**Background**

An artist's studio is preparing an exhibition in which texts given by visitors are stitched as large lettering on one long canvas. Most commercial embroidery machines take only small hooped pieces, and they hide the work. The studio needs one embroidery machine that sews in the gallery, in view of the public, with an attendant at hand. One is needed this year, and no series is planned.

**Goals**

- Stitch a field at least 1.05 m across and 1.6 m along the cloth, then move on to the next panel of the same canvas.
- Sew 600 stitches a minute. For the longest stitches, 4 mm, it may slow down, but not below 350.
- Place stitches within 0.5 mm.
- Offer nine threads that the machine changes by itself.
- Stop by itself within five stitches of a thread break, whichever thread is sewing.

**Constraints**

- Cloth: cotton canvas, 1,480 mm wide and 0.5 mm thick, on rolls up to 120 mm across. Allow 25 kg for a roll. Piercing takes about 10 N.
- Floor area: at most 4.0 x 2.4 m, including everything that moves.
- Mass: at most 320 kg with cloth, on an old floor that is not quite level.
- Access: every piece must pass a door 1.2 m wide and 2.1 m high. Final assembly may take place in the room.
- Supply: a separate control cabinet gives 48 V and 24 V DC, up to 1.5 kW in all. It also holds the controller and the safety relay.
- Safety: visitors stay behind a barrier. The attendant needs an emergency stop on each long side.
- Environment: dry, heated room. Daily cleaning and oiling by hand are acceptable.
- Cost: about €35,000 for bought parts and workshop time, with no money for tooling that only a series would repay.

**Design reasoning**

## The cloth stays still

Moving the canvas under a fixed head needs 1.48 m of cloth plus 1.05 m of travel, or 2.53 m across. The floor allows 2.4 m. Letting the rolls make the stitch moves along the cloth saves that width, but soft canvas, held only by its rolls, would then have to reverse accurately at every turn of the lettering. I don't trust that to 0.5 mm.

So the canvas is clamped for each panel and the machine moves over it. Six snap clamps hold its edges on 25 mm side tubes. The rolls only bring up the next panel, after the attendant has taken the clamps off.

## Reaching both sides of the canvas

The needle works above the cloth and the hook below it. A C-shaped arm would keep them together, but its back must stay outside the cloth's edge while it travels, which again needs 2.53 m.

Instead, two beams, one set 185 mm higher than the other, pass above and below the cloth. End plates of 12 mm aluminium join them outside its edges. The whole frame moves 1,820 mm along the cloth, and the two carriages move 1,190 mm across it.

The needle blade is 0.8 mm thick and the plate hole 2 mm, so the carriages may disagree by only 0.6 mm. Two separate X motors could break that rule after one fault. One motor therefore drives both T10 belts: the lower one directly, the upper one through a 1:1 tie belt at the right end. The belt clamps slide in slots, which tension the belts and set the hook under the needle.

## Beams from bar and shaft

Each beam has two 55 x 20 mm bars of 6061 aluminium, a folded 5052 deck between them, and 20 mm shaft rails on top. Profile rails would be stiffer, but they want machined seats along their whole length. Supported shafts can be dialled in on sawn bar and tube, which suits the budget.

The shaft also does structural work. With about 17 kg of head on the front bar alone, over 1,812 mm, the sag is FL³/48EI = 170 x 1,812³ / (48 x 2.5 x 10⁹), or 8 mm. With the steel shaft screwed on 48 mm above the bar's middle, EI rises to about 8.4 x 10¹⁰ N mm² and the sag falls to 0.25 mm. This assumes that the rail's screws don't slip, so it must be measured.

## What 600 stitches a minute asks of the axes

The head may move only while the presser foot is off the cloth. The needle bar's stroke is 46.4 mm and the foot lands after 25.8 mm, so about 54% of each turn is free for moving.

| Case, 4 mm stitch | Time | Acceleration, 4d/t² | Force | Averaged over the turn (rms) | Rated |
|---|---|---|---|---|---|
| Y, 600 a minute | 0.054 s | 5.5 m/s² | 690 N | 505 N | 450 N |
| Y, 400 a minute | 0.080 s | 2.5 m/s² | 310 N | 230 N | 450 N |
| X, 600 a minute | 0.054 s | 5.5 m/s² | 140 N | 100 N | 160 N |

The moving masses are estimates: 125 kg in Y and 25 kg in X. Friction comes on top. The controller therefore slows to 400 stitches a minute for 4 mm stitches along Y.

Y has one 400 W servo with a 10:1 gearhead. It turns a cross shaft with a 25-tooth, module 2 pinion at each end, and two racks keep the gantry square. The motor sits near the right end, so the far pinion lags. Half of 310 N at 25 mm radius, over 1.5 m of 20 mm shaft, winds it up by 0.12 mm at the rack. A 15 mm shaft would give 0.37 mm and, with 0.1 mm of tooth play, use up nearly all of the 0.5 mm.

## A table for an uneven floor

The table is welded from 60 x 60 x 2 mm S235 tube and stands on eight levelling feet. Thin tube keeps the mass down, and sawing, drilling in a jig and welding need no costly tooling.

The longest span of a side beam is 1,400 mm. With its largest share of the gantry's weight, about 690 N, in its middle and simple supports, it sags about 0.75 mm. Needle and hook sink together, so their alignment doesn't suffer. A diagonal brace between each middle pair of legs stiffens the table against sideways sway. Its frequency is estimated at 17 Hz or more, against 10 Hz of stitching, and is still to be tested.

## The head: one drive, nine needles

Nine needle bars stand 15 mm apart in a sliding case. Nine separate drives would be heavy, so one bronze driver grips only the bar that stands in front of it. A brass barrel cam with 15 mm lead moves the case by one needle a turn.

A 200 W servo drives the main shaft through a belt and mitre gears. An eccentric of 8 mm throw and a bell crank of 52:18 give the needle its stroke. Piercing needs about 10 N x 23 mm = 0.23 N m, and the drive is rated at 2.4 N m. The rest is for inertia, springs and the take-up cam.

Arm and needle case are milled from 6061 blocks, because a casting pattern can't pay for itself on one machine. That asks for rounded inside corners and an arm open on one side, with a screwed cover. Levers and plates are cut by laser, and their bearing holes are reamed or bored afterwards. Rocker fork and lever tails are case-hardened where they meet. The tension base is printed in PETG, which makes its spring pockets and wire grooves cheap.

## Hook timing without a shaft

A mechanical link from head to hook would need splined shafts along both beams and a drive round the cloth's edge. A 100 W servo on the hook carriage, with a short belt, avoids all of that. The controller gears it 2:1 to an absolute encoder that turns with the main shaft. The hook passes 0.15 mm behind the needle, and a wave washer takes out its shaft's end play.

## Hearing a thread break

Each thread already needs a check spring, so the spring becomes the switch. A whole thread lifts it off a gold-plated pin once a stitch. All nine have their own input, and three stitches without a pulse stop the machine. Nine separate thread sensors would add cost and crowd the tension base.

## Bought parts and cables

Motors, rails, racks, bearings, belts, rotary hook, needles and thread discs are bought. A trailing cable joins table and gantry, and cable chains of 40 and 28 mm bend radius serve the upper and lower carriages. Four stop buttons, two on the table and one on each end of the gantry, cut all drives. All four are inside the barrier, out of the attendant's reach while the machine runs. Two more boxes of the same kind therefore come with the machine and are fixed to the barrier, one on each long side. Their cables go straight to the safety relay in the cabinet.

## Assembly and service

The welded table goes in first, on its edge: about 0.76 m thick and 1.81 m high. Rails and racks follow, then the lower beam, end plates and hook unit. The upper beam, carriage, head and needle case come next, and guards, rollers and cloth last. Once the cloth is out of the way, the needle plate comes off with four screws for work on the knives. The head is oiled by hand.

## Check against the brief

- **Field:** met, 1,190 x 1,820 mm where 1,050 x 1,600 mm is asked.
- **Speed:** 600 a minute by calculation, and 400 for 4 mm stitches along Y; to be tested with real friction.
- **Placement within 0.5 mm:** to be tested, including belt stretch.
- **Nine threads:** missed. Nine needles can be selected, but the stand holds only two cones. The others need a thread rack that rides on the head carriage, because one on the floor can't take thread back when the head returns. A longer tray alone won't do. Nine cones with holders and tray weigh about 1.8 kg, and the stand's 8 mm rod, 245 mm long up to the tray, has a stiffness of 3EI/L³ = 3 x 4.2 x 10⁷ / 245³, or 8.6 N/mm. They would sway at about 11 Hz, against 10 Hz of stitching. Still to be worked out are a stiffer stand, nine eyes above the cones, thread paths that stay apart while the needle case shifts by 120 mm, and what the added mass asks of the beam and the X drive. The model doesn't have this rack, and must get it before its release.
- **Thread break:** to be tested at speed; the controller is set to stop after three stitches without a pulse.
- **Canvas and roll:** met. A 250 N roll, 1,480 mm wide between bearings 1,740 mm apart, stresses its 50 x 1.5 mm tube to about 23 MPa (62,500 N mm / 2,700 mm³). The 20 x 3 mm stubs at its ends see about 15 MPa (125 N x 70 mm / 597 mm³). S235 yields at 235 MPa.
- **Floor area:** met, about 3.58 x 2.07 m of the 4.0 x 2.4 m allowed.
- **Mass:** to be tested on a scale. Adding up the parts from their volumes and listed weights gives about 275 kg with 12 kg of cloth. With a 25 kg roll that makes 288 kg, still below 320 kg.
- **Door:** met, with the table on its edge (0.76 x 1.81 m through 1.2 x 2.1 m) and the gantry built in the room.
- **Supply:** met, 1,250 W. Even with every fuse loaded to its rating, 26 A x 48 V + 4 A x 24 V = 1,344 W stays below 1,500 W.
- **Emergency stops:** met by the two buttons on the barrier, one on each long side, wired to the same safety relay as the four on the machine. The model ends at the machine and shows neither barrier nor cabinet.
- **Uneven floor:** met, by the eight levelling feet. Each can be screwed 9 mm in or 18 mm out, which takes up 27 mm of difference in height.
- **Environment:** met for a dry room. The head has no seals and relies on the daily cleaning and oiling.
- **Cost:** not costed, so it's open whether €35,000 is enough. Prices of the bought parts and workshop hours must be added up before release. Sawn tube, laser-cut plate, shaft rails, printed pieces and the absence of specially made castings keep the cost down.

Needle bars and the long belts are open to view, so the barrier is essential. The attendant too must stay outside it while the machine runs, so it closes all round, and its gate has a switch, supplied with the machine, that opens the safety relay. How far gantry and carriages run on after that has to be tested. Changing panels remains handwork.

design.py (build123d, millimetres) builds the pieces and their assembly, and ends with product, the parts list, where each made piece names the folder of its shop programs. Part 1 of 6:

FILE: design.py
"""Gantry embroidery machine: a nine-needle head and its hook ride on two beams, above and below a clamped cloth."""
import contextlib
import functools
import itertools
import math

from build123d import *


X, Y, Z = Vector(1, 0, 0), Vector(0, 1, 0), Vector(0, 0, 1)
BOTH = (-1, 1)
CUT = Mode.SUBTRACT
ON_FLOOR = (Align.CENTER, Align.CENTER, Align.MIN)


def polar(at, length, angle):
    return at[0] + length * math.cos(math.radians(angle)), at[1] + length * math.sin(math.radians(angle))


def heading(a, b):
    return math.degrees(math.atan2(b[1] - a[1], b[0] - a[0]))


def between(half):
    return -half, half


# ---------------------------------------------------------------- sizes
# Metric coarse threads (ISO 261) and their clearance holes (ISO 273)
PITCH = {2: 0.4, 3: 0.5, 4: 0.7, 5: 0.8, 6: 1, 8: 1.25, 10: 1.5, 12: 1.75}
CLEAR = {2: 2.4, 3: 3.4, 4: 4.5, 5: 5.5, 6: 6.6, 8: 9, 10: 11, 12: 13.5}
SINK = 2.24  # head of an ISO 10642 screw, in diameters
INSERT_L = 8
RIVET_NUTS = {4: (6, 10.5, 4.5), 5: (7, 12.5, 5.5), 6: (9, 14.5, 6.5)}  # hole, length, thread
RIVET_HEAD = 0.9  # a reduced head is this much wider than its hole
GROMMET_D, GLAND_D = 20, 20
REAMED_OVER = 0.03  # a reamer this much over size gives a running fit on ground bar
EDGE_BREAK = 0.3  # on the cut edges of beam bars, decks, end plates, saddles, trucks, carriages and guards; milled, but not drawn

# Table, from the floor; all below the cloth frame
CLOTH_Z, CLOTH_T, CLOTH_W = 790, 0.5, 1480
TUBE, WALL, SIDE_X, TABLE_Z = 60, 2, 870, 567
POST_YS, POST_Z = (-1100, 2022), 782
LEG_YS = (-200, 1200)
BRACE_D, BRACE_WALL, BRACE_Z, BRACE_LEAN = 25, 1.5, 480, 13.5
FOOT_Z, FOOT_PLATE_T = 40, 12
LEG_Z = FOOT_Z + FOOT_PLATE_T
ROLL_ARM_L, GUIDE_OUT = 186, 146
ROLL_Z, ROLLER_D, ROLLER_L, SUPPLY_D, TAKE_UP_D = 380, 50, 1600, 120, 70
SHAFT_D, SHAFT_WALL = 20, 3
PILLOW_H, PILLOW_BOLTS, PILLOW_FOOT = 33.3, 95, 14  # UCP204
STUB_X, BRAKE_BOLTS, BRAKE_W, BRAKE_TOP, BRAKE_SPRING = ROLLER_L / 2 - 20, 40, 15, 22, (12, 1.6, 20)
FRAME_X, FRAME_YS, FRAME_BAR = 685, (-985, 1495), 30  # the ends stay 30 clear of the gantry on its buffers
EDGE_TUBE_D, EDGE_TUBE_WALL, EDGE_TUBE_Z, END_TUBE_D = 25, 1.5, 785, 16
FRAME_Z = EDGE_TUBE_Z - EDGE_TUBE_D / 2 - FRAME_BAR
CROSS_YS = (FRAME_YS[0] + FRAME_BAR / 2, FRAME_YS[1] - FRAME_BAR / 2)
SNAP_L, SNAP_YS = 400, {-1: (-720, 45, 985), 1: (-900, 500, 1000)}
STOP_BUTTON_Z, STOP_BOX_BOLTS, CONNECTOR_Y, EARTH_Y = 660, 54, 240, 150
DUCT_L, DUCT_YS = 400, (-530, -130, 610, 1100, 1700)

# Shaft rail 20 and its open ball block
RAIL_BASE, RAIL_FLANGE, RAIL_H, RAIL_BOLTS, RAIL_PITCH, RAIL_SECTIONS = 52, 6, 38, 37, 150, 3
BLOCK_L, BLOCK_W, BLOCK_TOP, BLOCK_BOLTS = 40, 60, 20, 44

# Gantry; heights from here on count from the cloth, but that of the rack bolts from the floor
BEAM_HALF, RAIL_YS, BEAM_GAP = 915, (132, 456), 185
MID_Y = sum(RAIL_YS) / 2
BAR_W, BAR_H, BAR_Z = 55, 20, 35
DECK_Z, DECK_T = BAR_Z + BAR_H, 3
DECK_HALF = (RAIL_YS[1] - RAIL_YS[0] - BAR_W) / 2
DECK_BOLT_XS, DECK_BOLT_Z = [130 * (k - 6.5) for k in range(14)], 9
X_RAIL_L, Y_RAIL_L = 1800, 2250
TRAILING_WAY, Y_MOTOR_WAY, HEAD_WAY = (520, 230), (565, 208), (755, 287)  # cable ways in the decks
PLATE_Z, PLATE_T = DECK_Z + RAIL_H + BLOCK_TOP, 15
PLATE_TOP = PLATE_Z + PLATE_T
END_T, END_YS, END_TOP = 12, (157, 431), 146
END_BOLT_YS, END_CABLE_HOLE = (MID_Y - 100, MID_Y, MID_Y + 100), (195, -75)
DOWEL_D, END_DOWEL_YS, END_BUTTON = 6, (MID_Y - 55, MID_Y + 55), (270, 100)
END_EARTH, BELT_SLOT = (405, -47), 12  # the slots are too narrow for a finger
BAR_BOLT_X, BAR_BOLT_OFF = 906, 14
TRUCK_Z, TRUCK_X = BAR_Z - BEAM_GAP - PLATE_T, 762
BEAM_YS = (RAIL_YS[0] - BAR_W / 2, RAIL_YS[1] + BAR_W / 2)
Y_RANGE = (-890, 930)
Y_RAIL_Y = MID_Y + sum(Y_RANGE) / 2
MODULE, PINION_TEETH, PINION_W, BACKLASH, RACK_SIDE, RACK_TEETH = 2, 25, 18, 0.1, 20, 320
RACK_X = SIDE_X - TUBE / 2 - RACK_SIDE / 2
RACK_BOLT_YS, RACK_BOLT_Z = [Y_RAIL_Y + 270 * (k - 3.5) for k in range(8)], 555
CROSS_Z, CROSS_PILLOW_X, CROSS_PIN_X = TRUCK_Z - PILLOW_H, 785, 814
GEARHEAD_T, GEARHEAD_BOLTS, GEARHEAD_PIN = 50, 60, 57  # hollow-shaft gear motors
MOTOR_PLATE_T, Y_PLATE_BOLT_YS = 10, (238, 420)
PIN_D, PIN_L = 5, 32
STOP_T, STOP_H, STOP_OFF, STOP_BOLT, STOP_FOOT, BUFFER_D, BUFFER_L, OVERRUN = 6, 65, 11, 26, 45, 30, 20, 6
SENSOR_L, SWITCH_OUT, SWITCH_GAP, SWITCH_Z, TRIP = 36, 35.5, 2, 31, 2  # a limit switch looks up at what runs over it, TRIP past the end of the range
PINION_GUARD_X, PINION_GUARD_BOLTS = 824, [(813, MID_Y + w * 20) for w in BOTH]
X_STOP_Y = 200

# X drive: belts T10 and HTD 5M
HEAD_X, X_ENDS = -495, (-607, 583)  # at both buffers the hook unit is still clear of the cloth frame
BELT_Y, BELT_W, BELT_PITCH, X_TEETH = 357, 25, 10, 22
X_PULLEY_R = X_TEETH * BELT_PITCH / math.tau
PULLEY_X, PULLEY_Z = 975, PLATE_Z - 1 - X_PULLEY_R
CHEEK_YS, CHEEK_T = (326, 374), 12
CHEEK_X = PULLEY_X - BEAM_HALF - END_T
CHEEK_Z = PULLEY_Z - BEAM_GAP / 2
CHEEK_OUT, CHEEK_HALF = CHEEK_X + 40, BEAM_GAP / 2 + 40
GUARD_T, GUARD_YS, GUARD_BOLT_Z = 1.5, (CHEEK_YS[0] - CHEEK_T, 441), 40
TIE_BELT_Y, TIE_BELT_W, TIE_TEETH = 415, 25, 30
TENSIONER_D, TENSIONER_OUT, TENSIONER_THROW, TENSIONER_L = 32, 19.8, 2.5, 44  # the tie belt's eccentric roller
X_PULLEY_PIN_Y, TIE_PIN_Y = 335, 394
CARRIAGE_HALF, CARRIAGE_YS = 86, (102, 492)
BLOCK_X = CARRIAGE_HALF - BLOCK_L / 2
CLAMP_X, CLAMP_SIDE, CLAMP_H, CLAMP_BOLTS, CLAMP_SET = 55, 62, 20, 44, 5
CHAIN_Y, CHAIN_END_X = 287, 700
HEAD_CHAIN = dict(w=50, h=38, pitch=28, bend=40, loop_x=-155, tip_x=-70, lug_t=10, lug_half=8)  # a link is left free at the left buffer
HOOK_CHAIN = dict(w=30, h=20, pitch=20, bend=28, loop_x=-167, tip_x=-87, lug_t=3, lug_half=18.5)
CHAIN_BOLT_OFF, CHAIN_LUG_X = 8, -77
HOME_X, HOME_Y, HOME_Z = 75, 498, 120
P_CLIP_T, P_CLIP_W, P_CLIP_REACH = 0.8, 10, 10  # cable clips: strap, width, and from screw to cable
HOME_CABLE_D, HOME_CLIP_XS = 4, [140 + 210 * k for k in range(4)]  # behind the upper beam
HOOK_CABLE_D, HOOK_CLIP_XS = 5.5, (-10, 20)  # under the hook carriage, over the front shaft
BOX_SIDE, BOX_LID, BOX_BOSSES, BOX_BOSS_Z, STRIP_BOLTS, STRIP_H = 90, 8, 60, 8, 130, 26
GANTRY_BOX, HEAD_BOX, COVER_WAY_Z = (258, -47), (267, 211), 152
# Junction boxes: one entry a cable, as (its wall, its place along that, the cable's diameter)
SMALL_BOX = dict(long=BOX_SIDE, deep=50, bolts=40, bosses=[(u * BOX_BOSSES / 2, v * BOX_BOSSES / 2) for u in BOTH for v in BOTH], entry_z=20, spare=[(-X, 17), (Y, 17)], entries={
    "head": (X, 17, 8), "selector home": (X, -17, 4), "main motor": (Y, -17, 7), "thread": (-X, -17, 5), "selector": (-Y, -17, 6), "encoder": (-Y, 17, 4)})
LARGE_BOX = dict(long=160, deep=60, bolts=100, bosses=[(u * STRIP_BOLTS / 2, 0) for u in BOTH], entry_z=34, spare=[(-Y, -56)], entries={
    "Y motor": (Y, 56, 8), "trailing": (Y, 28, 12), "trimmer": (Y, 0, 5), "hook": (Y, -28, HOOK_CABLE_D), "left button": (Y, -56, 6),
    "left limit": (-Y, -28, 4), "right limit": (-Y, 0, 4), "head": (-Y, 28, 8), "home": (-Y, 56, HOME_CABLE_D), "earth": (X, 0, 3)})

# Needle case; x counts from the working needle
NEEDLES, NEEDLE_PITCH = 9, 15
NEEDLE_XS = [NEEDLE_PITCH * (k - NEEDLES // 2) for k in range(NEEDLES)]
LEVER_XS = [x - NEEDLE_PITCH / 2 for x in NEEDLE_XS]
STRAND_XS, RETURN_XS = ([x + off for x in LEVER_XS] for off in (2.5, 0.5))  # where the threads run down beside the levers, and where they turn
CASE_HALF, CASE_WALL, CASE_FRONT, CASE_SKIN, CASE_BACK, CASE_REAR = 82, 8, -11, 5, 10, 52
CASE_ZS, CASE_STEP = (68, 289), 227
CASE_ROOM, CASE_BOLT_X = CASE_HALF - CASE_WALL, 77.5
WINDOW_HALF, WINDOW_ZS = 68, (80, 162)
GUIDE_ZS, GUIDE_H, GUIDE_BOLT_X = (73, 174), 10, 67.5
BACK_T, BACK_BOLT_ZS = 3, (75, 130, 182)
BAR_D, BAR_ZS, BAR_LEAD, CLIP_D, CLIP_T, CLIP_GROOVE_D, CLIP_GROOVE_W = 6, (58, 251), 0.4, 11, 0.7, 5, 0.8
NEEDLE_TIP, NEEDLE_L, NEEDLE_SHANK, NEEDLE_SCREW_Z, NEEDLE_CLAMP_D = 30, 38.5, 1.62, 62, 12
STUD_Z, STUD_UNDER, STUD_OVER = 163, 3.5, 4.5
SPRING_TOP = 247
FOOT_T, TOE_Z, TAB_Z, FOOT_DROP, STEM_W = 1.5, 26, 127.5, 25.8, 5
FOOT_STEM_Y = CASE_BACK - 0.1 - FOOT_T  # the back plate guides the stem
CUSHION_T, LEAD_IN = 1.5, BAR_D + 1
HOLDER_AT, HOLDER_BOLTS = (18, 36), ((3, 93), (3, 84))
COVER_XS, COVER_BOLTS, COVER_GRIP = (-82, 72), ((-77, 211), (66, 211)), 15
COVER_SLOT = (-2.8, 3.6)  # about each lever; the thread runs free on both sides of its eyelet
EYE_OUT, SHELF_OFF, STRIP_T = 16, 7, 1.5
RETURN_OUT, OUTLET_OUT, RETURN_D, RETURN_STEM = 11, 20, 8, 3
SLIDE_Z, SLIDE_L, SLIDE_BOLTS, SLIDE_PITCH, CARRIER_T = 202, 175, 20, 25, 8  # miniature rail 12
SLIDE_Y = CASE_BACK + BACK_T + 13
SLIDE_BOLT_XS = [SLIDE_PITCH * k for k in (-3, -2, 2, 3)]
CARRIER_BOLT_XS = (-18, 18)
CAM_AT, CAM_X, CAM_D, CAM_L, CAM_DEEP, CAM_GROOVE = (86.5, 266), -21.5, 55, 20, 5.5, 5.1  # selector cam
CAM_FLAT, CAM_FLAT_L = 20, 3
PIN_BAR_T, PIN_BAR_BOLT_Z, STAY_AT = 6, 276, (66, 280)
SELECTOR_BOLTS, SELECTOR_T = ((92, 196), (120, 196)), 3
CASE_SWITCH, CASE_SWITCH_Y, CASE_SWITCH_BOLTS = (-49, 100), 26, ((42, 100), (54, 100))

# Tension base: s runs up its face
TENSION_LEAN, TENSION_HALF, TENSION_L, TENSION_T, BRACKET_T = 28, 113, 152, 8, 3
TENSION = Plane((0, -9, 290), x_dir=X, z_dir=(0, -math.cos(math.radians(TENSION_LEAN)), math.sin(math.radians(TENSION_LEAN))))
KNOB_PITCH = 47
TENSIONERS = [(KNOB_PITCH * (k - 2), 47) for k in range(5)] + [(KNOB_PITCH * (k - 1.5), 94) for k in range(4)]
PRE_TENSIONERS = [(KNOB_PITCH / 2 * (k - 4), 142) for k in range(NEEDLES)]
GUIDE_SCREWS = [(x - 9, s - 20) for x, s in TENSIONERS] + [(x + 21, s - 20) for x, s in TENSIONERS[:4]]
CHECK_WIRE_D, CHECK_R, CHECK_TURNS, CHECK_PITCH = 0.5, 5.75, 3, 0.6  # the check spring's coil
CHECK_ARM, CHECK_TAIL, CHECK_SWING, CHECK_DEEP = 17.5, 9, 25, 3.2
LOW_BOLTS, HIGH_BOLTS = [(w * GUIDE_BOLT_X, 18) for w in BOTH], [(w * 45, 122) for w in BOTH]
BRACKET_BOLT_YS = (24, 44)

# Thread-break detector: two contact pins at each check spring, wired to a board on the back of the tension base
CONTACT_D, CONTACT_X, CONTACT_TAIL = 2, 8, 5
CONTACT_S = CHECK_R + (CHECK_WIRE_D + CONTACT_D) / 2
CONTACTS = [(x + u * CONTACT_X, s + CONTACT_S) for x, s in TENSIONERS for u in BOTH]
DETECTOR_L, DETECTOR_W, DETECTOR_S, DETECTOR_OUT, DETECTOR_PLAY = 68, 28, 73, -TENSION_T - 4.8, 0.3
DETECTOR_BOLTS, DETECTOR_OUTLET, DETECTOR_PLUGS = [(u * 24, 9) for u in BOTH], (0, 8), [(7 * (k - NEEDLES // 2), -5) for k in range(NEEDLES)]
WIRE_WAY_S, WIRE_WAY_W, WIRE_WAY_DEEP, BRACKET_WINDOW_X = 81, 7, 2.4, 44

# Arm and its mechanism, as (y, z); all inside
ARM_HALF, ARM_ROOM, ARM_FRONT, ARM_REAR, ARM_STEP, ARM_TOP = 35, (-27, 26), 20, 179, 186, 215
CARRIER_Y = SLIDE_Y + CARRIER_T
ARM_OUTLINE = [(CARRIER_Y, ARM_TOP), (ARM_REAR, ARM_TOP), (ARM_REAR, 138), (99, 138, 12), (87, 133, 12), (53, 65), (ARM_FRONT, 65), (ARM_FRONT, ARM_STEP), (CARRIER_Y, ARM_STEP)]
ARM_COVER_BOLTS = ((40, 75), (172, 176), (40, 200))
ARM_BOLTS = [(x, z) for x in (-18, 21) for z in (154, 198)]
TAIL_RAIL_BOLTS, OIL_HOLES = ((18, 84), (18, 112)), ((-18, 132), (12, 140))
MAIN_AT, MAIN_D, COLLAR_D, FLAT, FLAT_L, THROW, LAY_X = (132, 176), 8, 10, 0.6, 6, 8, 3
SMALL_BEARING, LARGE_BEARING, JOURNAL = (8, 19, 6), (20, 32, 7), 8.01  # 698 and 6804; the journal is m5
LAY_JOURNAL = 8.005  # k5
RING_RELIEF = 15  # clears the inner ring of a 698
RING_BOSS_D, RING_BOSS_L = 11.5, 1  # bears on that inner ring alone
MITRE_MODULE, MITRE_TEETH, MITRE_TOE, MITRE_BACK, MITRE_SCREW = 1.25, 20, 8.5, 23, 19
MESH_BACK = 6  # the lay shaft stands back so far while the main shaft's gear passes its own
CRANK_AT, CRANK_LONG, CRANK_SHORT, CRANK_SWING = (90, 152), 52, 18, 26.4
CRANK_TIP, CRANK_EYE = polar(CRANK_AT, CRANK_LONG, 180 - CRANK_SWING), polar(CRANK_AT, CRANK_SHORT, 100 - CRANK_SWING)
THROW_ANGLE = heading(CRANK_EYE, MAIN_AT)
ECCENTRIC_AT, ECCENTRIC_D = polar(MAIN_AT, THROW, THROW_ANGLE), 30
DRIVER_Y, DRIVER_HALF, DRIVER_PIN, STROKE, GUIDE_SCREW_Z = 28, 7, (39, 153), 46.4, 80
FORK_GAP, FORK_DEEP = 4.3, 6
PAD_FACE, PAD_HALF, PAD_BOLT_X, PAD_BOLT_Z, PAD_WEAR = CASE_BACK + BACK_T + 0.05, 13.5, 8, 73, 0.8
LINK_T, PLAY, HINGE_D = 5, 0.1, 5.5  # DIN 923 M4 shoulder screws
LINK_X, CRANK_X, ROD_X = (-DRIVER_HALF - k * (LINK_T + PLAY) for k in (1, 2, 3))
PIVOT_D, PIVOT_L, SLEEVE_SEAT = 8, 65, 12
LEVER_AT, LEVER_L, LEVER_UP, LEVER_T, LEVER_SEAT, TAIL_L, TAIL_DOWN, KNOB_D = (41, 239), 80, 21, 2, 11, 24, 52, 8
LEVER_EYE, LEVER_KNOB = polar(LEVER_AT, LEVER_L, 180 - LEVER_UP), polar(LEVER_AT, TAIL_L, -TAIL_DOWN)
ROCKER_AT, ROCKER_X, ROCKER_SWING, CAM_PIN = (107, 200), -10, 18.4, (132, 197)
GROOVE_FACE, GROOVE_DEEP, GROOVE_W = -10.6, 4.6, 6.15
TAKE_UP_FALLS, TAKE_UP_RISES = 40, 285  # degrees after needle top
CAM_SEAT, KEY_W, KEY_L, KEY_X, KEY_IN_SHAFT, KEY_IN_HUB = 10, 3, 12, CRANK_X - 1, 1.8, 1.4  # DIN 6885 key

# Pedestal, main motor and thread stand
PEDESTAL_HALF, PEDESTAL_REAR, WALL_T, FLOOR_T, SHELF_Z = 48, 323, 12, 10, 240
COLUMN_BACK, FLOOR_TOP = ARM_REAR + WALL_T, PLATE_TOP + FLOOR_T
PEDESTAL_BOLTS = [(w * 34, y) for w in BOTH for y in (ARM_REAR + WALL_T / 2, PEDESTAL_REAR - WALL_T / 2)]
FLOOR_HALF, FLOOR_BOLTS = 67, [(w * 60, y) for w in BOTH for y in (190, 316)]
SHELF_BOLT_X, SIDE_COVER_T = 36, 2
SIDE_COVER_BOLTS = [(y, z) for y in (ARM_REAR + WALL_T / 2 + 1, PEDESTAL_REAR - WALL_T / 2) for z in (166, 230)]
MAIN_BELT_Y, MAIN_BELT_C, MAIN_TEETH, BELT_SET = 221, 130, 20, 2  # the motor moves BELT_SET each way in its slots
RETAINER_T, RETAINER_BOLTS = 3, [(LAY_X + w * 14, MAIN_AT[1] + w * 8) for w in BOTH]
ENCODER_Y, ENCODER_T, ENCODER_EAR, ENCODER_BOLTS = COLUMN_BACK + RETAINER_T, 10.5, 2.5, 46
MOTOR_Z, MOTOR_Y, MOTOR_SIDE, MOTOR_OFFSET, MOTOR_BOLTS, MOTOR_BRACKET_T = MAIN_AT[1] + MAIN_BELT_C, 236, 80, 15, 66, 5
MOTOR_FOOT_BOLTS = [(LAY_X + w * 30, y) for w in BOTH for y in (256, 276)]
STAND_Y, STAND_JOINT, STAND_TOP, TRAY_Z, TRAY_T, CONE_X, GUIDE_WIRE_TURN = 472, 410, 660, 373, 8, 98, 65
STAND_D, TRAY_HUB, TRAY_SEAT, TRAY_SCREW_Z = 8, 9, 12, -12.5

# Hook unit
HOOK_Z, HOOK_GAP, HOOK_BEHIND = -22, 0.55, 48  # the point trails the needle by 48 degrees at needle top, and meets it after 2.2 of lift
HOOK_FLOOR = PLATE_TOP - BEAM_GAP
HOUSING_XS, HOUSING_YS, HOUSING_TOP, CHAMBER_HALF, CHAMBER_BACK = (-50, 30), (-23, 75), -2.5, 18, 30
HOUSING_BOLTS = ((18, 2), (18, 60), (-36, 62))
HOOK_PLATE_T, HOOK_PLATE_BOLTS = 5, ((-38, -14), (-38, -44), (18, -44))
WAVE_WASHER, WAVES, WAVE_ROOM = (18.8, RING_RELIEF, 0.25), 3, 1.6  # outside, bore and strip; 40 N in this room take out the hook shaft's end play
HOOK_BEARING_YS = (CHAMBER_BACK + 2, HOUSING_YS[1] - WAVE_ROOM - SMALL_BEARING[2])
HOOK_BELT_Y, HOOK_BELT_C, HOOK_BELT_DIP, HOOK_TEETH = 95, 54, 13, 20
HOOK_MOTOR_AT = polar((0, HOOK_Z), HOOK_BELT_C, -HOOK_BELT_DIP)
HOOK_MOTOR_BOLTS = [polar(HOOK_MOTOR_AT, 23, a) for a in (45, 225)]
BED_XS, BED_YS, BED_CORNER, BED_EDGE, BED_RAMP = (HOUSING_XS[0], 73), (-27, 106), 8, 0.5, 20
NEEDLE_PLATE_BOLTS, FINGER_BOLTS, FINGER_Z = [(w * 24, y) for w in BOTH for y in (-18.5, 66)], [(w * 24, -8.5) for w in BOTH], -8.5
KNIFE_AT, KNIFE_Z, KNIFE_L, KNIFE_REST, KNIFE_SWING = (-40, 19), -5.7, 47, 5, 42
LEAF_T, LEAF_W, LEAF_BOLTS = 0.5, 6, ((-29, 22), (-22, 22))
SPINDLE_FOOT, SPINDLE_SCREW_Z = HOOK_FLOOR - PLATE_T + 3, HOOK_FLOOR - 6
FIXED_KNIFE_BOLTS = ((5, 36), (5, 44))
NEMA_BOLTS, NEMA_PILOT = 31, 22  # NEMA 17

# ---------------------------------------------------------------- features
HOLES = []  # the holes and threads of the piece that is being built


def piece(make):
    """A piece keeps the list of its holes and threads as part.holes, for the parts list and the machines."""
    @functools.wraps(make)
    def build(*args, **sizes):
        HOLES.clear()
        part = make(*args, **sizes)
        part.holes = list(HOLES)
        return part
    return build


def side(x):
    return Plane.YZ.offset(x)


def front(y):
    return Plane.XZ.offset(-y)


def square(at, pitch):
    return [(at[0] + u * pitch / 2, at[1] + v * pitch / 2) for u in BOTH for v in BOTH]


def block(xs, ys, zs, mode=Mode.ADD):
    with Locations(tuple(sum(span) / 2 for span in (xs, ys, zs))):
        Box(*(abs(span[1] - span[0]) for span in (xs, ys, zs)), mode=mode)


def rods(points, way, d, length, mode=Mode.ADD):
    with Locations(*[Plane(p, z_dir=way) for p in points]):
        Cylinder(d / 2, length, align=ON_FLOOR, mode=mode)


def disc(d, z0, z1, mode=Mode.ADD):
    rods([(0, 0, z0)], Z, d, z1 - z0, mode)


def turned(profile, mode=Mode.ADD):
    """Revolves (diameter, z) corners about Z."""
    revolve(Face(Wire.make_polygon([(d / 2, 0, z) for d, z in profile])), Axis.Z, mode=mode)


def stepped(steps, lead=0.5):
    """A shaft along Z from (diameter, from, to) steps, with a lead-in at both ends."""
    corners = list(dict.fromkeys((d, z) for d, z0, z1 in steps for z in (z0, z1)))
    (d0, z0), (d1, z1) = corners[0], corners[-1]
    turned([(0, z0), (d0 - 2 * lead, z0), (d0, z0 + lead), *corners[1:-1], (d1, z1 - lead), (d1 - 2 * lead, z1), (0, z1)])


def holes(points, way, d, depth, kind="drill", blind=False, sink=0, pitch=None):
    """Holes that enter at the points. kind: drill, tap, ream or bore; sink: the mouth of a countersink."""
    points, way = [Vector(p) for p in points], Vector(way)
    pitch = (pitch or PITCH[d]) if kind == "tap" else None
    rods(points, way, d, depth, CUT)
    if pitch and blind:
        rods(points, way, d - pitch, depth + 3 * pitch, CUT)
    if sink:
        with Locations(*[Plane(p, z_dir=way) for p in points]):
            Cone(sink / 2, d / 2, (sink - d) / 2, align=ON_FLOOR, mode=CUT)
    HOLES.extend(dict(at=p, way=way, d=d, depth=depth, kind=kind, blind=blind, sink=sink, pitch=pitch) for p in points)


def clear(points, way, m, depth, sunk=False):
    holes(points, way, CLEAR[m], depth, sink=SINK * m if sunk else 0)


def tapped(points, way, m, depth, blind=True, pitch=None):
    holes(points, way, m, depth, "tap", blind, pitch=pitch)


def insert_holes(points, way, m):
    """For heat-set brass inserts in printed pieces."""
    holes(points, way, m + 1, INSERT_L)


def rivet_holes(points, way, m, wall):
    """For blind rivet nuts; their heads lie flush in the countersinks."""
    d = RIVET_NUTS[m][0]
    holes(points, way, d, wall, sink=d + RIVET_HEAD)


def seat(at, way, d, depth, blind=True):
    """A bored seat with a lead-in."""
    holes([at], way, d, depth, "bore", blind, sink=d + 0.8)


def thread(z0, z1, m, pitch=None):
    """An outside thread along Z, from its tip at z0."""
    HOLES.append(dict(at=Vector(0, 0, z0), way=Z if z1 > z0 else -Z, d=m, depth=abs(z1 - z0), kind="male", pitch=pitch or PITCH[m]))


def patch(xs, ys, radius=0, mode=Mode.ADD):
    with Locations((sum(xs) / 2, sum(ys) / 2)):
        sizes = abs(xs[1] - xs[0]), abs(ys[1] - ys[0])
        RectangleRounded(*sizes, radius, mode=mode) if radius else Rectangle(*sizes, mode=mode)


def eyes(points, d, mode=Mode.ADD):
    with Locations(*points):
        Circle(d / 2, mode=mode)


def slot(a, b, width, mode=Mode.ADD):
    with Locations(((a[0] + b[0]) / 2, (a[1] + b[1]) / 2)):
        SlotCenterToCenter(math.dist(a, b), width, rotation=heading(a, b), mode=mode)


def outline(corners, mode=Mode.ADD):
    """A polygon; a third number rounds that corner."""
    face = Face(Wire.make_polygon([c[:2] for c in corners]))
    for u, v, radius in (c for c in corners if len(c) == 3):
        face = face.fillet_2d(radius, [face.vertices().sort_by_distance((u, v, 0))[0]])
    add(face, mode=mode)


def folded(line, t, radii):
    """The section of a strip t thick along its middle line, with these inside radii at the folds."""
    ways = [heading(a, b) for a, b in zip(line, line[1:])]
    banks = []
    for hand in BOTH:
        bank = [polar(line[0], t / 2, ways[0] + 90 * hand)]
        for corner, before, after, radius in zip(line[1:], ways, ways[1:], radii):
            turn = (after - before + 180) % 360 - 180
            bank.append((*polar(corner, t / 2 / math.cos(math.radians(turn / 2)), before + turn / 2 + 90 * hand), radius + t * (turn * hand < 0)))
        banks.append([*bank, polar(line[-1], t / 2, ways[-1] + 90 * hand)])
    outline(banks[0] + banks[1][::-1])


def wire(d, moves, plane=Plane.XY):
    """Sweeps a wire from the plane's origin along its X: a number feeds, (angle, radius) bends to the left."""
    states = wire_bends(moves)
    edges = [Edge.make_tangent_arc(at, polar((0, 0), 1, way), end) if isinstance(move, tuple) else Edge.make_line(at, end)
             for move, (at, way), (end, _) in zip(moves, states, states[1:])]
    sweep(plane.location * Face(Wire.make_circle(d / 2, Plane.YZ)), plane.location * Wire(edges))


def wire_bends(moves):
    """(place, heading) at the start of each of a wire's moves, and at its end."""
    states = [((0, 0), 0)]
    for move in moves:
        at, way = states[-1]
        angle, radius = move if isinstance(move, tuple) else (0, 0)
        inward = math.copysign(90, angle)
        states.append((polar(polar(at, radius, way + inward), radius, way - inward + angle) if angle else polar(at, move, way), way + angle))
    return states


def band(wheels, t):
    """A strip t thick that runs round (centre, radius) wheels in turn; a negative radius turns it to the right."""
    ways = [heading(a, b) - math.degrees(math.asin((s - r) / math.dist(a, b))) for (a, r), (b, s) in zip(wheels, wheels[1:])]
    banks = []
    for hand in BOTH:
        on = lambda k, way: Vector(polar(wheels[k][0], wheels[k][1] + hand * t / 2, way - 90))
        edges = [Edge.make_line(on(k, way), on(k + 1, way)) for k, way in enumerate(ways)]
        for k, (before, after) in enumerate(zip(ways, ways[1:]), 1):
            turn = (after - before) % 360 - 360 * (wheels[k][1] < 0)
            edges.append(Edge.make_three_point_arc(on(k, before), on(k, before + turn / 2), on(k, after)))
        banks.append((edges, on(0, ways[0]), on(-1, ways[-1])))
    (left, *left_ends), (right, *right_ends) = banks
    add(Face(Wire([*left, *right, *map(Edge.make_line, left_ends, right_ends)])))


def square_tube(size, wall, length):
    skins = [Face.make_rect(s, s) for s in (size, size - 2 * wall)]
    outer, inner = (f.fillet_2d(r, f.vertices()).outer_wire() for f, r in zip(skins, (2 * wall, wall)))
    extrude(Face(outer, [inner]), length, Z)


def round_tube(d, wall, z0, z1):
    disc(d, z0, z1)
    disc(d - 2 * wall, z0, z1, CUT)


def hexagon(flats, z0, z1, mode=Mode.ADD):
    extrude(Face(Wire.make_polygon([(*polar((0, 0), flats / math.sqrt(3), 60 * k), z0) for k in range(6)])), z1 - z0, Z, mode=mode)


def tooth_flank(radius, module, backlash, steps=4):
    """(radius, half angle in degrees) up one involute flank of a 20 degree wheel with this pitch radius."""
    base, root = radius * math.cos(math.radians(20)), radius - 1.25 * module
    involute = lambda r: math.tan(math.acos(base / r)) - math.acos(base / r)
    half = (math.pi * module / 2 - backlash) / (2 * radius) + involute(radius)
    start = max(base, root)
    radii = [start + (radius + module - start) * k / steps for k in range(steps + 1)]
    return [(root, math.degrees(half))] * (root < base) + [(r, math.degrees(half - involute(r))) for r in radii]


# ---------------------------------------------------------------- table
GUIDE_ROLLER_L = 2 * SIDE_X + TUBE
STUB_L = GUIDE_ROLLER_L / 2 - STUB_X
ROLLER_SHAFT_L = STUB_L + MOTOR_PLATE_T + GEARHEAD_PIN + 14
SIDE_BEAM_Y, SIDE_BEAM_L = POST_YS[0] + TUBE / 2, POST_YS[1] - POST_YS[0] - TUBE
STOP_YS = (BEAM_YS[0] + Y_RANGE[0] - OVERRUN - BUFFER_L, BEAM_YS[1] + Y_RANGE[1] + OVERRUN + BUFFER_L)
STOP_XS = [x + u * (CARRIAGE_HALF + OVERRUN + BUFFER_L) for x, u in zip(X_ENDS, BOTH)]
SWITCH_FACE = RAIL_H + BLOCK_TOP - SWITCH_GAP  # above the rail's base
Y_SWITCHES = [Vector(SIDE_X - RAIL_BOLTS / 2 - SWITCH_OUT, edge + y + w * TRIP, TABLE_Z + SWITCH_FACE) for edge, y, w in zip(BEAM_YS, Y_RANGE, BOTH)]
X_SWITCHES = [Vector(x + u * (CARRIAGE_HALF + TRIP), RAIL_YS[1] - RAIL_BOLTS / 2 - SWITCH_OUT, DECK_Z + SWITCH_FACE) for x, u in zip(X_ENDS, BOTH)]
SIDE_BEAM_Z = TABLE_Z - TUBE / 2
CONNECTOR_BOLTS = [(CONNECTOR_Y + u * 41, SIDE_BEAM_Z + v * 20) for u in BOTH for v in BOTH]


def rail_bolts(length):
    """(along, across) from the middle of a rail."""
    count = length // RAIL_PITCH
    return [(RAIL_PITCH * (k - (count - 1) / 2), w * RAIL_BOLTS / 2) for k in range(count) for w in BOTH]


Y_RAIL_SPOTS = [(across, Y_RAIL_Y + along) for along, across in rail_bolts(Y_RAIL_L)]
Y_STOP_SPOTS = [(u * STOP_OFF, y + w * STOP_BOLT) for y, w in zip(STOP_YS, BOTH) for u in BOTH]
OUTER_SPOTS = [*CONNECTOR_BOLTS, (EARTH_Y, SIDE_BEAM_Z)]


@piece
def make_side_beam(hand):
    """Along Z from its front end; -Y is up, and hand * X is outward."""
    with BuildPart() as beam:
        square_tube(TUBE, WALL, SIDE_BEAM_L)
        rivet_holes([(x, -TUBE / 2, y - SIDE_BEAM_Y) for x, y in Y_RAIL_SPOTS + Y_STOP_SPOTS], Y, 6, WALL)
        rivet_holes([(-hand * TUBE / 2, SIDE_BEAM_Z - RACK_BOLT_Z, y - SIDE_BEAM_Y) for y in RACK_BOLT_YS], X * hand, 6, WALL)
        if hand > 0:
            rivet_holes([(TUBE / 2, SIDE_BEAM_Z - z, y - SIDE_BEAM_Y) for y, z in OUTER_SPOTS], -X, 5, WALL)
    return beam.part


def make_left_side_beam():
    return make_side_beam(-1)


def make_right_side_beam():
    return make_side_beam(1)


SLEEVES = {10: (16, 2.5), 12: (18, 2.5)}  # outside and wall of the sleeves that keep a bolt from crushing its tube
POST_BOLT_ZS, ARM_BOLT_Z = [ROLL_Z - LEG_Z + z for z in between(PILLOW_BOLTS / 2)], POST_Z - LEG_Z - TUBE / 2
ROLL_ARM_BOLT_ZS = [GUIDE_OUT - TUBE / 2 - FOOT_PLATE_T + z for z in between(PILLOW_BOLTS / 2)]


def sleeved(zs, m):
    """Bolt holes across a tube; the sleeves go in from +Y."""
    clear([(0, -TUBE / 2, z) for z in zs], Y, m, WALL)
    holes([(0, TUBE / 2, z) for z in zs], -Y, SLEEVES[m][0], WALL)


@piece
def make_post():
    with BuildPart() as post:
        square_tube(TUBE, WALL, POST_Z - LEG_Z)
        sleeved(POST_BOLT_ZS, 10)
        sleeved([ARM_BOLT_Z], 12)
        rivet_holes([(0, TUBE / 2, STOP_BUTTON_Z - LEG_Z + w * STOP_BOX_BOLTS / 2) for w in BOTH], -Y, 4, WALL)
    return post.part


@piece
def make_plain_tube(size, length):
    with BuildPart() as tube:
        square_tube(size, WALL, length)
    return tube.part


def make_leg():
    return make_plain_tube(TUBE, TABLE_Z - TUBE - LEG_Z)


def make_cross_beam():
    return make_plain_tube(TUBE, 2 * SIDE_X - TUBE)


BRACE_L = (2 * SIDE_X - TUBE) / math.cos(math.radians(BRACE_LEAN))


@piece
def make_brace():
    """From the top of a left leg to the foot of the right one, under the trailing cable; it keeps the table's sway well above the stitch rate."""
    across = Vector(math.sin(math.radians(BRACE_LEAN)), 0, math.cos(math.radians(BRACE_LEAN)))
    with BuildPart() as brace:
        round_tube(BRACE_D, BRACE_WALL, -10, BRACE_L + 10)
        for z, keep in ((0, Keep.TOP), (BRACE_L, Keep.BOTTOM)):
            split(bisect_by=Plane((0, 0, z), z_dir=across), keep=keep)
    return brace.part


def make_upright():
    return make_plain_tube(FRAME_BAR, FRAME_Z - TABLE_Z)


def make_edge_bar():
    return make_plain_tube(FRAME_BAR, FRAME_YS[1] - FRAME_YS[0])


def make_end_bar():
    return make_plain_tube(FRAME_BAR, 2 * FRAME_X - FRAME_BAR)


@piece
def make_round_tube(d, wall, length):
    with BuildPart() as tube:
        round_tube(d, wall, 0, length)
    return tube.part


def make_bolt_sleeve():
    return make_round_tube(*SLEEVES[10], TUBE - WALL)


def make_arm_sleeve():
    return make_round_tube(*SLEEVES[12], TUBE - WALL)


def make_edge_tube():
    return make_round_tube(EDGE_TUBE_D, EDGE_TUBE_WALL, FRAME_YS[1] - FRAME_YS[0])


def make_end_tube():
    return make_round_tube(END_TUBE_D, 1.5, 2 * FRAME_X - FRAME_BAR)


def make_guide_roller():
    return make_round_tube(SHAFT_D, SHAFT_WALL, GUIDE_ROLLER_L)


def make_roller_tube():
    return make_round_tube(ROLLER_D, 1.5, ROLLER_L)


def make_roller_stub():
    return make_round_tube(SHAFT_D, SHAFT_WALL, STUB_L)


@piece
def make_roller_shaft():
    """A roller's long stub, for the feed motor or the brake."""
    with BuildPart() as shaft:
        round_tube(SHAFT_D, SHAFT_WALL, 0, ROLLER_SHAFT_L)
        holes([(0, -SHAFT_D / 2, STUB_L + MOTOR_PLATE_T + GEARHEAD_PIN)], Y, PIN_D, SHAFT_D)
    return shaft.part


@piece
def make_roller_disc():
    with BuildPart() as plate:
        disc(ROLLER_D - 3.4, 0, 8)
        holes([(0, 0, 8)], -Z, SHAFT_D + 0.3, 8)
    return plate.part


@piece
def make_tube_end():
    """Closes a leg or a roll arm, and takes its M12 screw."""
    with BuildPart() as plate:
        with BuildSketch():
            RectangleRounded(TUBE, TUBE, 4)
        extrude(amount=FOOT_PLATE_T)
        tapped([(0, 0, FOOT_PLATE_T)], -Z, 12, FOOT_PLATE_T, blind=False)
    return plate.part


@piece
def make_roll_arm():
    with BuildPart() as arm:
        square_tube(TUBE, WALL, ROLL_ARM_L)
        sleeved(ROLL_ARM_BOLT_ZS, 10)
    return arm.part


@piece
def make_feed_motor_plate():
    """About the roller's axis, X toward the post; the shaft comes in through the slot."""
    with BuildPart() as plate:
        with BuildSketch():
            patch((-42, PILLOW_H + TUBE - 10), between(42), 5)
            slot((-60, 0), (0, 0), 24, CUT)
        extrude(amount=MOTOR_PLATE_T)
        tapped([(x, y, MOTOR_PLATE_T) for x, y in square((0, 0), GEARHEAD_BOLTS)], -Z, 6, MOTOR_PLATE_T, blind=False)
    return plate.part


@piece
def make_brake_lug():
    """About the supply roller's axis, X toward the post."""
    with BuildPart() as lug:
        with BuildSketch():
            patch((-30, PILLOW_H + TUBE - 10), (-30, -12), 3)
        extrude(amount=MOTOR_PLATE_T)
        tapped([(x, -12, MOTOR_PLATE_T / 2) for x in between(BRAKE_BOLTS / 2)], -Y, 6, 18, blind=False)
    return lug.part


@piece
def make_brake_shoe():
    """Its vee lies on the supply roller's shaft. Two springs press it with 200 N, which holds the cloth back with 14 N (full roll) to 28 N."""
    apex, sole, half = SHAFT_D / math.sqrt(2), 2, 28
    with BuildPart() as shoe:
        with BuildSketch():
            outline([(-half, sole), (sole - apex, sole), (0, apex, 3), (apex - sole, sole), (half, sole), (half, BRAKE_TOP, 2), (-half, BRAKE_TOP, 2)])
        extrude(amount=BRAKE_W)
        clear([(x, BRAKE_TOP, BRAKE_W / 2) for x in between(BRAKE_BOLTS / 2)], -Y, 6, BRAKE_TOP - sole)
    return shoe.part


@piece
def make_stop_bracket():
    """The face that carries the buffer lies on x = 0, the foot behind it."""
    with BuildPart() as bracket:
        with BuildSketch(front(20)):
            folded([(STOP_T / 2, STOP_H + BUFFER_D / 2), (STOP_T / 2, STOP_T / 2), (STOP_FOOT, STOP_T / 2)], STOP_T, [STOP_T])
        extrude(amount=40)
        clear([(STOP_BOLT, w * STOP_OFF, STOP_T) for w in BOTH], -Z, 6, STOP_T)
        clear([(0, 0, STOP_H)], X, 8, STOP_T)
    return bracket.part


@piece
def make_switch_bracket():
    """Its foot lies under a rail's bolt and against the rail's web; the switch is set along its slot"""
    t, upright, half = 2, 18, 66
    with BuildPart() as bracket:
        with BuildSketch(side(-half)):
            folded([(-5.3, t / 2), (upright, t / 2), (upright, SWITCH_Z + t / 2), (SWITCH_OUT + 9, SWITCH_Z + t / 2)], t, [t, t])
        extrude(amount=2 * half)
        with BuildSketch(Plane.XY.offset(SWITCH_Z)):
            slot((12 - half, SWITCH_OUT), (half - 12, SWITCH_OUT), 8.4)
        extrude(amount=t, mode=CUT)
        clear([(0, 0, t)], -Z, 6, t)
    return bracket.part


# ---------------------------------------------------------------- gantry
BAR_BOLT_YS = [y + w * BAR_BOLT_OFF for y in RAIL_YS for w in BOTH]
BLOCK_BOLT_SPOTS = [(u * BLOCK_X, y + w * BLOCK_BOLTS / 2) for u in BOTH for y in RAIL_YS for w in BOTH]
TRUCK_BLOCK_SPOTS = [(SIDE_X + w * BLOCK_BOLTS / 2, y) for y in RAIL_YS for w in BOTH]
CLAMP_SPOTS = [(u * CLAMP_X, BELT_Y + w * CLAMP_BOLTS / 2) for u in BOTH for w in BOTH]
CHAIN_SPOTS = [(CHAIN_END_X + 12, CHAIN_Y + w * CHAIN_BOLT_OFF) for w in BOTH]
STOP_SPOTS = [(x + u * STOP_BOLT, X_STOP_Y + w * STOP_OFF) for x, u in zip(STOP_XS, BOTH) for w in BOTH]
CHEEK_SPOTS = [(y + w * CHEEK_T / 2, CHEEK_Z + k * BEAM_GAP / 2) for y, w in zip(CHEEK_YS, BOTH) for k in (-1, 0, 1)]
END_ZS = (BAR_Z - PLATE_T / 2, TRUCK_Z + PLATE_T / 2)
END_SPOTS = [(y, z) for y in END_BOLT_YS for z in END_ZS]


@piece
def make_beam_bar():
    """Carries one shaft rail; the deck bolts pass through it. Its dowel holes are reamed once the four rails are dialled in parallel."""
    with BuildPart() as bar:
        block(between(BEAM_HALF), between(BAR_W / 2), (0, BAR_H))
        tapped([(x, y, BAR_H) for x, y in rail_bolts(X_RAIL_L)], -Z, 6, BAR_H, blind=False)
        clear([(x, -BAR_W / 2, DECK_BOLT_Z) for x in DECK_BOLT_XS], Y, 6, BAR_W)
        tapped([(x, BAR_W / 2, DECK_BOLT_Z) for x in HOME_CLIP_XS], -Y, 4, 8)
        tapped([(u * BAR_BOLT_X, w * BAR_BOLT_OFF, 0) for u in BOTH for w in BOTH], Z, 6, 12)
        holes([(u * BAR_BOLT_X, 0, BAR_H) for u in BOTH], -Z, DOWEL_D, BAR_H, "ream")
    return bar.part


@piece
def make_deck():
    """A channel, open downward, between the two bars; its top is z = 0."""
    edge, skin = DECK_HALF - DECK_T / 2, -DECK_T / 2
    on_top = lambda spots: [(x, y - MID_Y, 0) for x, y in spots]
    with BuildPart() as deck:
        with BuildSketch(side(-BEAM_HALF)):
            folded([(-edge, -BAR_H), (-edge, skin), (edge, skin), (edge, -BAR_H)], DECK_T, [DECK_T] * 2)
        extrude(amount=2 * BEAM_HALF)
        for w in BOTH:
            clear([(x, w * DECK_HALF, DECK_BOLT_Z - BAR_H) for x in DECK_BOLT_XS], Y * -w, 6, DECK_T)
        holes(on_top([Y_MOTOR_WAY, HEAD_WAY]), -Z, GROMMET_D, DECK_T)
        holes(on_top([TRAILING_WAY]), -Z, GLAND_D + 0.2, DECK_T)
        rivet_holes(on_top(STOP_SPOTS), -Z, 6, DECK_T)
        rivet_holes(on_top(CHAIN_SPOTS), -Z, 4, DECK_T)
    return deck.part


def dowel_holes():
    """In saddle and truck, for the bars and the end plate"""
    holes([(BAR_BOLT_X - BEAM_HALF, y - MID_Y, PLATE_T) for y in RAIL_YS], -Z, DOWEL_D, PLATE_T, "ream")
    holes([(0, y - MID_Y, PLATE_T / 2) for y in END_DOWEL_YS], -X, DOWEL_D, 18, "ream", blind=True)

@piece
def make_saddle():
    """Under the end of the upper beam; x counts from the end plate, y from the beam's middle."""
    half = (BEAM_YS[1] - BEAM_YS[0]) / 2
    with BuildPart() as saddle:
        block((-40, 0), between(half), (0, PLATE_T))
        clear([(BAR_BOLT_X - BEAM_HALF, y - MID_Y, 0) for y in BAR_BOLT_YS], Z, 6, PLATE_T)
        tapped([(0, y - MID_Y, PLATE_T / 2) for y in END_BOLT_YS], -X, 6, 15)
        dowel_holes()
    return saddle.part


@piece
def make_truck():
    """Under the end of the lower beam, on two ball blocks; its origin is the saddle's."""
    half = (BEAM_YS[1] - BEAM_YS[0]) / 2
    on = lambda spots, z: [(x - BEAM_HALF, y - MID_Y, z) for x, y in spots]
    bolt_tips = [(rail_bolts(X_RAIL_L)[-1][0], y + w * RAIL_BOLTS / 2) for y in RAIL_YS for w in BOTH]
    with BuildPart() as truck:
        block((TRUCK_X - BEAM_HALF, 0), between(half), (0, PLATE_T))
        clear(on([(BAR_BOLT_X, y) for y in BAR_BOLT_YS], 0), Z, 6, PLATE_T)
        clear(on(TRUCK_BLOCK_SPOTS, PLATE_T), -Z, 5, PLATE_T, sunk=True)
        clear(on(bolt_tips, PLATE_T), -Z, 8, PLATE_T)
        tapped(on([(CROSS_PILLOW_X, MID_Y + w * PILLOW_BOLTS / 2) for w in BOTH], 0), Z, 10, PLATE_T, blind=False)
        tapped(on([(BEAM_HALF, y) for y in END_BOLT_YS], PLATE_T / 2), -X, 6, 15)
        tapped(on([(TRUCK_X, y) for y in Y_PLATE_BOLT_YS], PLATE_T / 2), X, 6, 17)
        tapped(on(PINION_GUARD_BOLTS, 0), Z, 4, 8)
        dowel_holes()
    return truck.part


@piece
def make_pinion_guard():
    """Hangs under the truck; its skirts end 2 above the rack, ahead of both nips"""
    t, half = GUARD_T, MODULE * (PINION_TEETH / 2 + 1) + 5
    low = 2 + MODULE - MODULE * PINION_TEETH / 2 - PILLOW_H
    with BuildPart() as guard:
        with BuildSketch(side(-18)):
            folded([(-half, low), (-half, -t / 2), (half, -t / 2), (half, low)], t, [t, t])
        extrude(amount=36)
        clear([(x - PINION_GUARD_X, y - MID_Y, 0) for x, y in PINION_GUARD_BOLTS], -Z, 4, t)
    return guard.part


@piece
def make_end_plate(hand):
    """Ties the two beams together; drawn in (y, z) of the gantry, and hand * X is outward."""
    on = lambda spots: [(END_T, y, z) for y, z in spots]
    with BuildPart() as plate:
        with BuildSketch(side(0)):
            patch(END_YS, (TRUCK_Z, END_TOP), 2)
            for drop, w in itertools.product((0, BEAM_GAP), BOTH):
                middle = PULLEY_Z - drop + w * (X_PULLEY_R - 1)
                patch((BELT_Y - 15, BELT_Y + 15), (middle - BELT_SLOT / 2, middle + BELT_SLOT / 2), 3, CUT)
        extrude(amount=END_T)
        clear(on(END_SPOTS), -X, 6, END_T)
        clear([(END_T * (hand < 0), y, z) for y, z in CHEEK_SPOTS], X * hand, 6, END_T, sunk=True)
        holes(on([(y, z) for y in END_DOWEL_YS for z in END_ZS]), -X, DOWEL_D, END_T, "ream")
        tapped(on([(END_BUTTON[0], END_BUTTON[1] + z) for z in between(STOP_BOX_BOLTS / 2)]), -X, 4, END_T, blind=False)
        for w in BOTH:  # both edges are broken for the cables
            holes([(END_T * (w < 0), *END_CABLE_HOLE)], X * w, 20, END_T / 2, sink=23)
        if hand > 0:
            tapped(on([(GANTRY_BOX[0] + y, GANTRY_BOX[1]) for y in between(LARGE_BOX["bolts"] / 2)]), -X, 4, END_T, blind=False)
            tapped(on([END_EARTH]), -X, 5, END_T, blind=False)
    return plate.part


def make_left_end_plate():
    return make_end_plate(-1)


def make_right_end_plate():
    return make_end_plate(1)


@piece
def make_cheek():
    """Carries one end of both pulley shafts; the edge at x = 0 stands on the end plate."""
    _, outside, width = LARGE_BEARING
    with BuildPart() as cheek:
        with BuildSketch():
            outline([(0, -CHEEK_HALF), (CHEEK_OUT, -CHEEK_HALF, 8), (CHEEK_OUT, CHEEK_HALF, 8), (0, CHEEK_HALF)])
        extrude(amount=CHEEK_T)
        for w in BOTH:
            holes([(CHEEK_X, w * BEAM_GAP / 2, CHEEK_T)], -Z, outside - 4, CHEEK_T)
            seat((CHEEK_X, w * BEAM_GAP / 2, CHEEK_T), -Z, outside, width)
        tapped([(0, k * BEAM_GAP / 2, CHEEK_T / 2) for k in (-1, 0, 1)], X, 6, 15)
        tapped([(x, y, CHEEK_T) for x, y in square((CHEEK_X, BEAM_GAP / 2), GEARHEAD_BOLTS)], -Z, 6, CHEEK_T, blind=False)
        tapped([(CHEEK_OUT, w * GUARD_BOLT_Z, CHEEK_T / 2) for w in BOTH], -X, 4, 8)
        tapped([(CHEEK_X + TENSIONER_OUT, 0, CHEEK_T)], -Z, 8, CHEEK_T, blind=False)
    return cheek.part


GUARD_SPOTS = [(y + w * CHEEK_T / 2, k * GUARD_BOLT_Z) for y, w in zip(CHEEK_YS, BOTH) for k in BOTH]


@piece
def make_guard():
    """Closes in the pulleys and the tie belt; x counts from the cheeks' outer edges, z from their middle."""
    t, (near, far) = GUARD_T, GUARD_YS
    half, inner = CHEEK_HALF + 1 + t / 2, 1 - CHEEK_OUT
    with BuildPart() as guard:
        with BuildSketch(front(far - 2 * t)):
            folded([(inner, -half), (t / 2, -half), (t / 2, half), (inner, half)], t, [t, t])
        extrude(amount=far - 2 * t - near)
        with BuildSketch():
            folded([(t / 2, far - 4 * t), (t / 2, far - t / 2), (inner, far - t / 2)], t, [t])
        extrude(amount=half - 2.5 * t, both=True)
        clear([(0, y, z) for y, z in GUARD_SPOTS], X, 4, t)
    return guard.part


@piece
def make_pulley_shaft(tied, driven):
    """Along Z, which is the gantry's y from the belt; journals for 6804 bearings."""
    (near, far), width = (y - BELT_Y for y in CHEEK_YS), LARGE_BEARING[2]
    motor_pin = near - CHEEK_T - GEARHEAD_PIN
    with BuildPart() as shaft:
        stepped([(SHAFT_D, motor_pin - 8 if driven else near - width, near), (22, near, far), (SHAFT_D, far, TIE_BELT_Y - BELT_Y + 15 if tied else far + width)], 1)
        holes([(11, 0, X_PULLEY_PIN_Y - BELT_Y)], -X, PIN_D, 22)
        if tied:
            holes([(0, SHAFT_D / 2, TIE_PIN_Y - BELT_Y)], -Y, PIN_D, SHAFT_D)
        if driven:
            holes([(SHAFT_D / 2, 0, motor_pin)], -X, PIN_D, SHAFT_D)
    return shaft.part


def make_idler_shaft():
    return make_pulley_shaft(False, False)


def make_upper_drive_shaft():
    return make_pulley_shaft(True, False)


def make_lower_drive_shaft():
    return make_pulley_shaft(True, True)


Y_MOTOR_X = TRUCK_X - MOTOR_PLATE_T


@piece
def make_cross_shaft():
    with BuildPart() as shaft:
        disc(SHAFT_D, *between(RACK_X + PINION_W / 2 - 1))
        holes([(0, SHAFT_D / 2, z) for z in (*between(CROSS_PIN_X), Y_MOTOR_X - GEARHEAD_PIN)], -Y, PIN_D, SHAFT_D)
    return shaft.part


@piece
def make_pinion():
    """Teeth about z = 0, the hub above them."""
    flank = tooth_flank(MODULE * PINION_TEETH / 2, MODULE, BACKLASH)
    tooth = [(r, -a) for r, a in flank] + flank[::-1]
    with BuildPart() as pinion:
        with BuildSketch(Plane.XY.offset(-PINION_W / 2)):
            outline([polar((0, 0), r, a + 360 * k / PINION_TEETH) for k in range(PINION_TEETH) for r, a in tooth])
        extrude(amount=PINION_W)
        disc(PIN_L, PINION_W / 2, RACK_X - CROSS_PIN_X + 7)
        holes([(0, 0, -PINION_W / 2)], Z, SHAFT_D, PINION_W / 2 + RACK_X - CROSS_PIN_X + 7, "ream")
        holes([(PIN_L / 2, 0, RACK_X - CROSS_PIN_X)], -X, PIN_D, PIN_L)
    return pinion.part


@piece
def make_y_motor_plate():
    """About the cross shaft, in (y, z); it hangs on the inner edge of the right truck."""
    top = PILLOW_H + PLATE_T - 1
    with BuildPart() as plate:
        with BuildSketch():
            outline([(-68, top, 3), (-68, 20, 5), (-42, -42, 5), (42, -42, 5), (138, 28, 5), (138, top, 3)])
        extrude(amount=MOTOR_PLATE_T)
        holes([(0, 0, MOTOR_PLATE_T)], -Z, 26, MOTOR_PLATE_T)
        tapped([(x, y, MOTOR_PLATE_T) for x, y in square((0, 0), GEARHEAD_BOLTS)], -Z, 6, MOTOR_PLATE_T, blind=False)
        clear([(y - MID_Y, PILLOW_H + PLATE_T / 2, MOTOR_PLATE_T) for y in Y_PLATE_BOLT_YS], -Z, 6, MOTOR_PLATE_T)
    return plate.part


@piece
def make_home_bracket():
    """The slotted upright; its foot lies under a bolt of the rear rail."""
    reach, rise = HOME_Y - RAIL_YS[1] - RAIL_BOLTS / 2, HOME_Z - DECK_Z - RAIL_FLANGE
    with BuildPart() as bracket:
        with BuildSketch(side(-7.5)):
            folded([(-5.3, 1), (reach + 1, 1), (reach + 1, rise + 32)], 2, [2])
        extrude(amount=15)
        with BuildSketch(front(reach + 2)):
            slot((0, rise - 20), (0, rise + 24), 8.4)
        extrude(amount=2, mode=CUT)
        clear([(0, 0, 2)], -Z, 6, 2)
    return bracket.part


def chain_tip_spots(chain):
    return [(CHAIN_LUG_X, CHAIN_Y + y) for y in between(chain["lug_half"])]


def carriage_holes(chain):
    clear([(x, y, PLATE_T) for x, y in BLOCK_BOLT_SPOTS], -Z, 5, PLATE_T, sunk=True)
    tapped([(x, y, PLATE_T) for x, y in chain_tip_spots(chain)], -Z, 4, PLATE_T, blind=False)
    with BuildSketch() as slots:  # the belt's clamps slide in them, to tighten it and to set the hook under the needle
        for x, y in CLAMP_SPOTS:
            slot((x - CLAMP_SET, y), (x + CLAMP_SET, y), CLEAR[6])
    extrude(slots.sketch, amount=PLATE_T, mode=CUT)


@piece
def make_head_carriage():
    with BuildPart() as plate:
        with BuildSketch():
            patch(between(CARRIAGE_HALF), CARRIAGE_YS, 2)
        extrude(amount=PLATE_T)
        carriage_holes(HEAD_CHAIN)
        tapped([(x, y, PLATE_T) for x, y in FLOOR_BOLTS], -Z, 6, PLATE_T, blind=False)
        tapped([(0, STAND_Y, PLATE_T)], -Z, 8, PLATE_T, blind=False)
    return plate.part


@piece
def make_hook_carriage():
    """As the head's, with a tongue that reaches under the needle"""
    (near, far), half, edge = CARRIAGE_YS, CARRIAGE_HALF, -66
    with BuildPart() as plate:
        with BuildSketch():
            outline([(-half, far, 2), (-half, near, 2), (edge, near - 20, 8), (edge, -8, 8), (32, -8, 8), (32, near - 20, 8), (half, near, 2), (half, far, 2)])
            patch((-half - 10, -half + 32), (CHAIN_Y - 11, CHAIN_Y + 11), 5, CUT)  # the cables go down here
        extrude(amount=PLATE_T)
        carriage_holes(HOOK_CHAIN)
        clear([(x, y, 0) for x, y in HOUSING_BOLTS], Z, 5, PLATE_T)
        tapped([(x, RAIL_YS[0], 0) for x in HOOK_CLIP_XS], Z, 4, 8)
        clear([(x, y, PLATE_T) for x, y in square(KNIFE_AT, NEMA_BOLTS)], -Z, 3, PLATE_T, sunk=True)
        holes([(*KNIFE_AT, 0)], Z, NEMA_PILOT, PLATE_T, "ream")
        holes([(edge, KNIFE_AT[1], SPINDLE_SCREW_Z - HOOK_FLOOR + PLATE_T)], X, 5, KNIFE_AT[0] - edge - 10)  # for the key that sets the knife's height
    return plate.part


@piece
def make_belt_clamp():
    """Holds one end of the T10 belt by six teeth; its top is z = 0."""
    with BuildPart() as clamp:
        with BuildSketch():
            Rectangle(CLAMP_SIDE, CLAMP_SIDE)
        extrude(amount=-CLAMP_H)
        tapped([(0, y, 0) for y in between(CLAMP_BOLTS / 2)], -Z, 6, CLAMP_H, blind=False)
        block(between(CLAMP_SIDE / 2), between(BELT_W / 2 + 3.5), (-2, 0), CUT)
        with BuildSketch():
            for k in range(6):
                slot((BELT_PITCH * (k - 2.5), -BELT_W / 2), (BELT_PITCH * (k - 2.5), BELT_W / 2), 5.5)
        extrude(amount=-4.7, mode=CUT)
        clear([(CLAMP_SIDE / 2, w * 12, -12) for w in BOTH], -X, 6, CLAMP_SIDE)  # two M6 rods draw the clamps together, and come out again
    return clamp.part
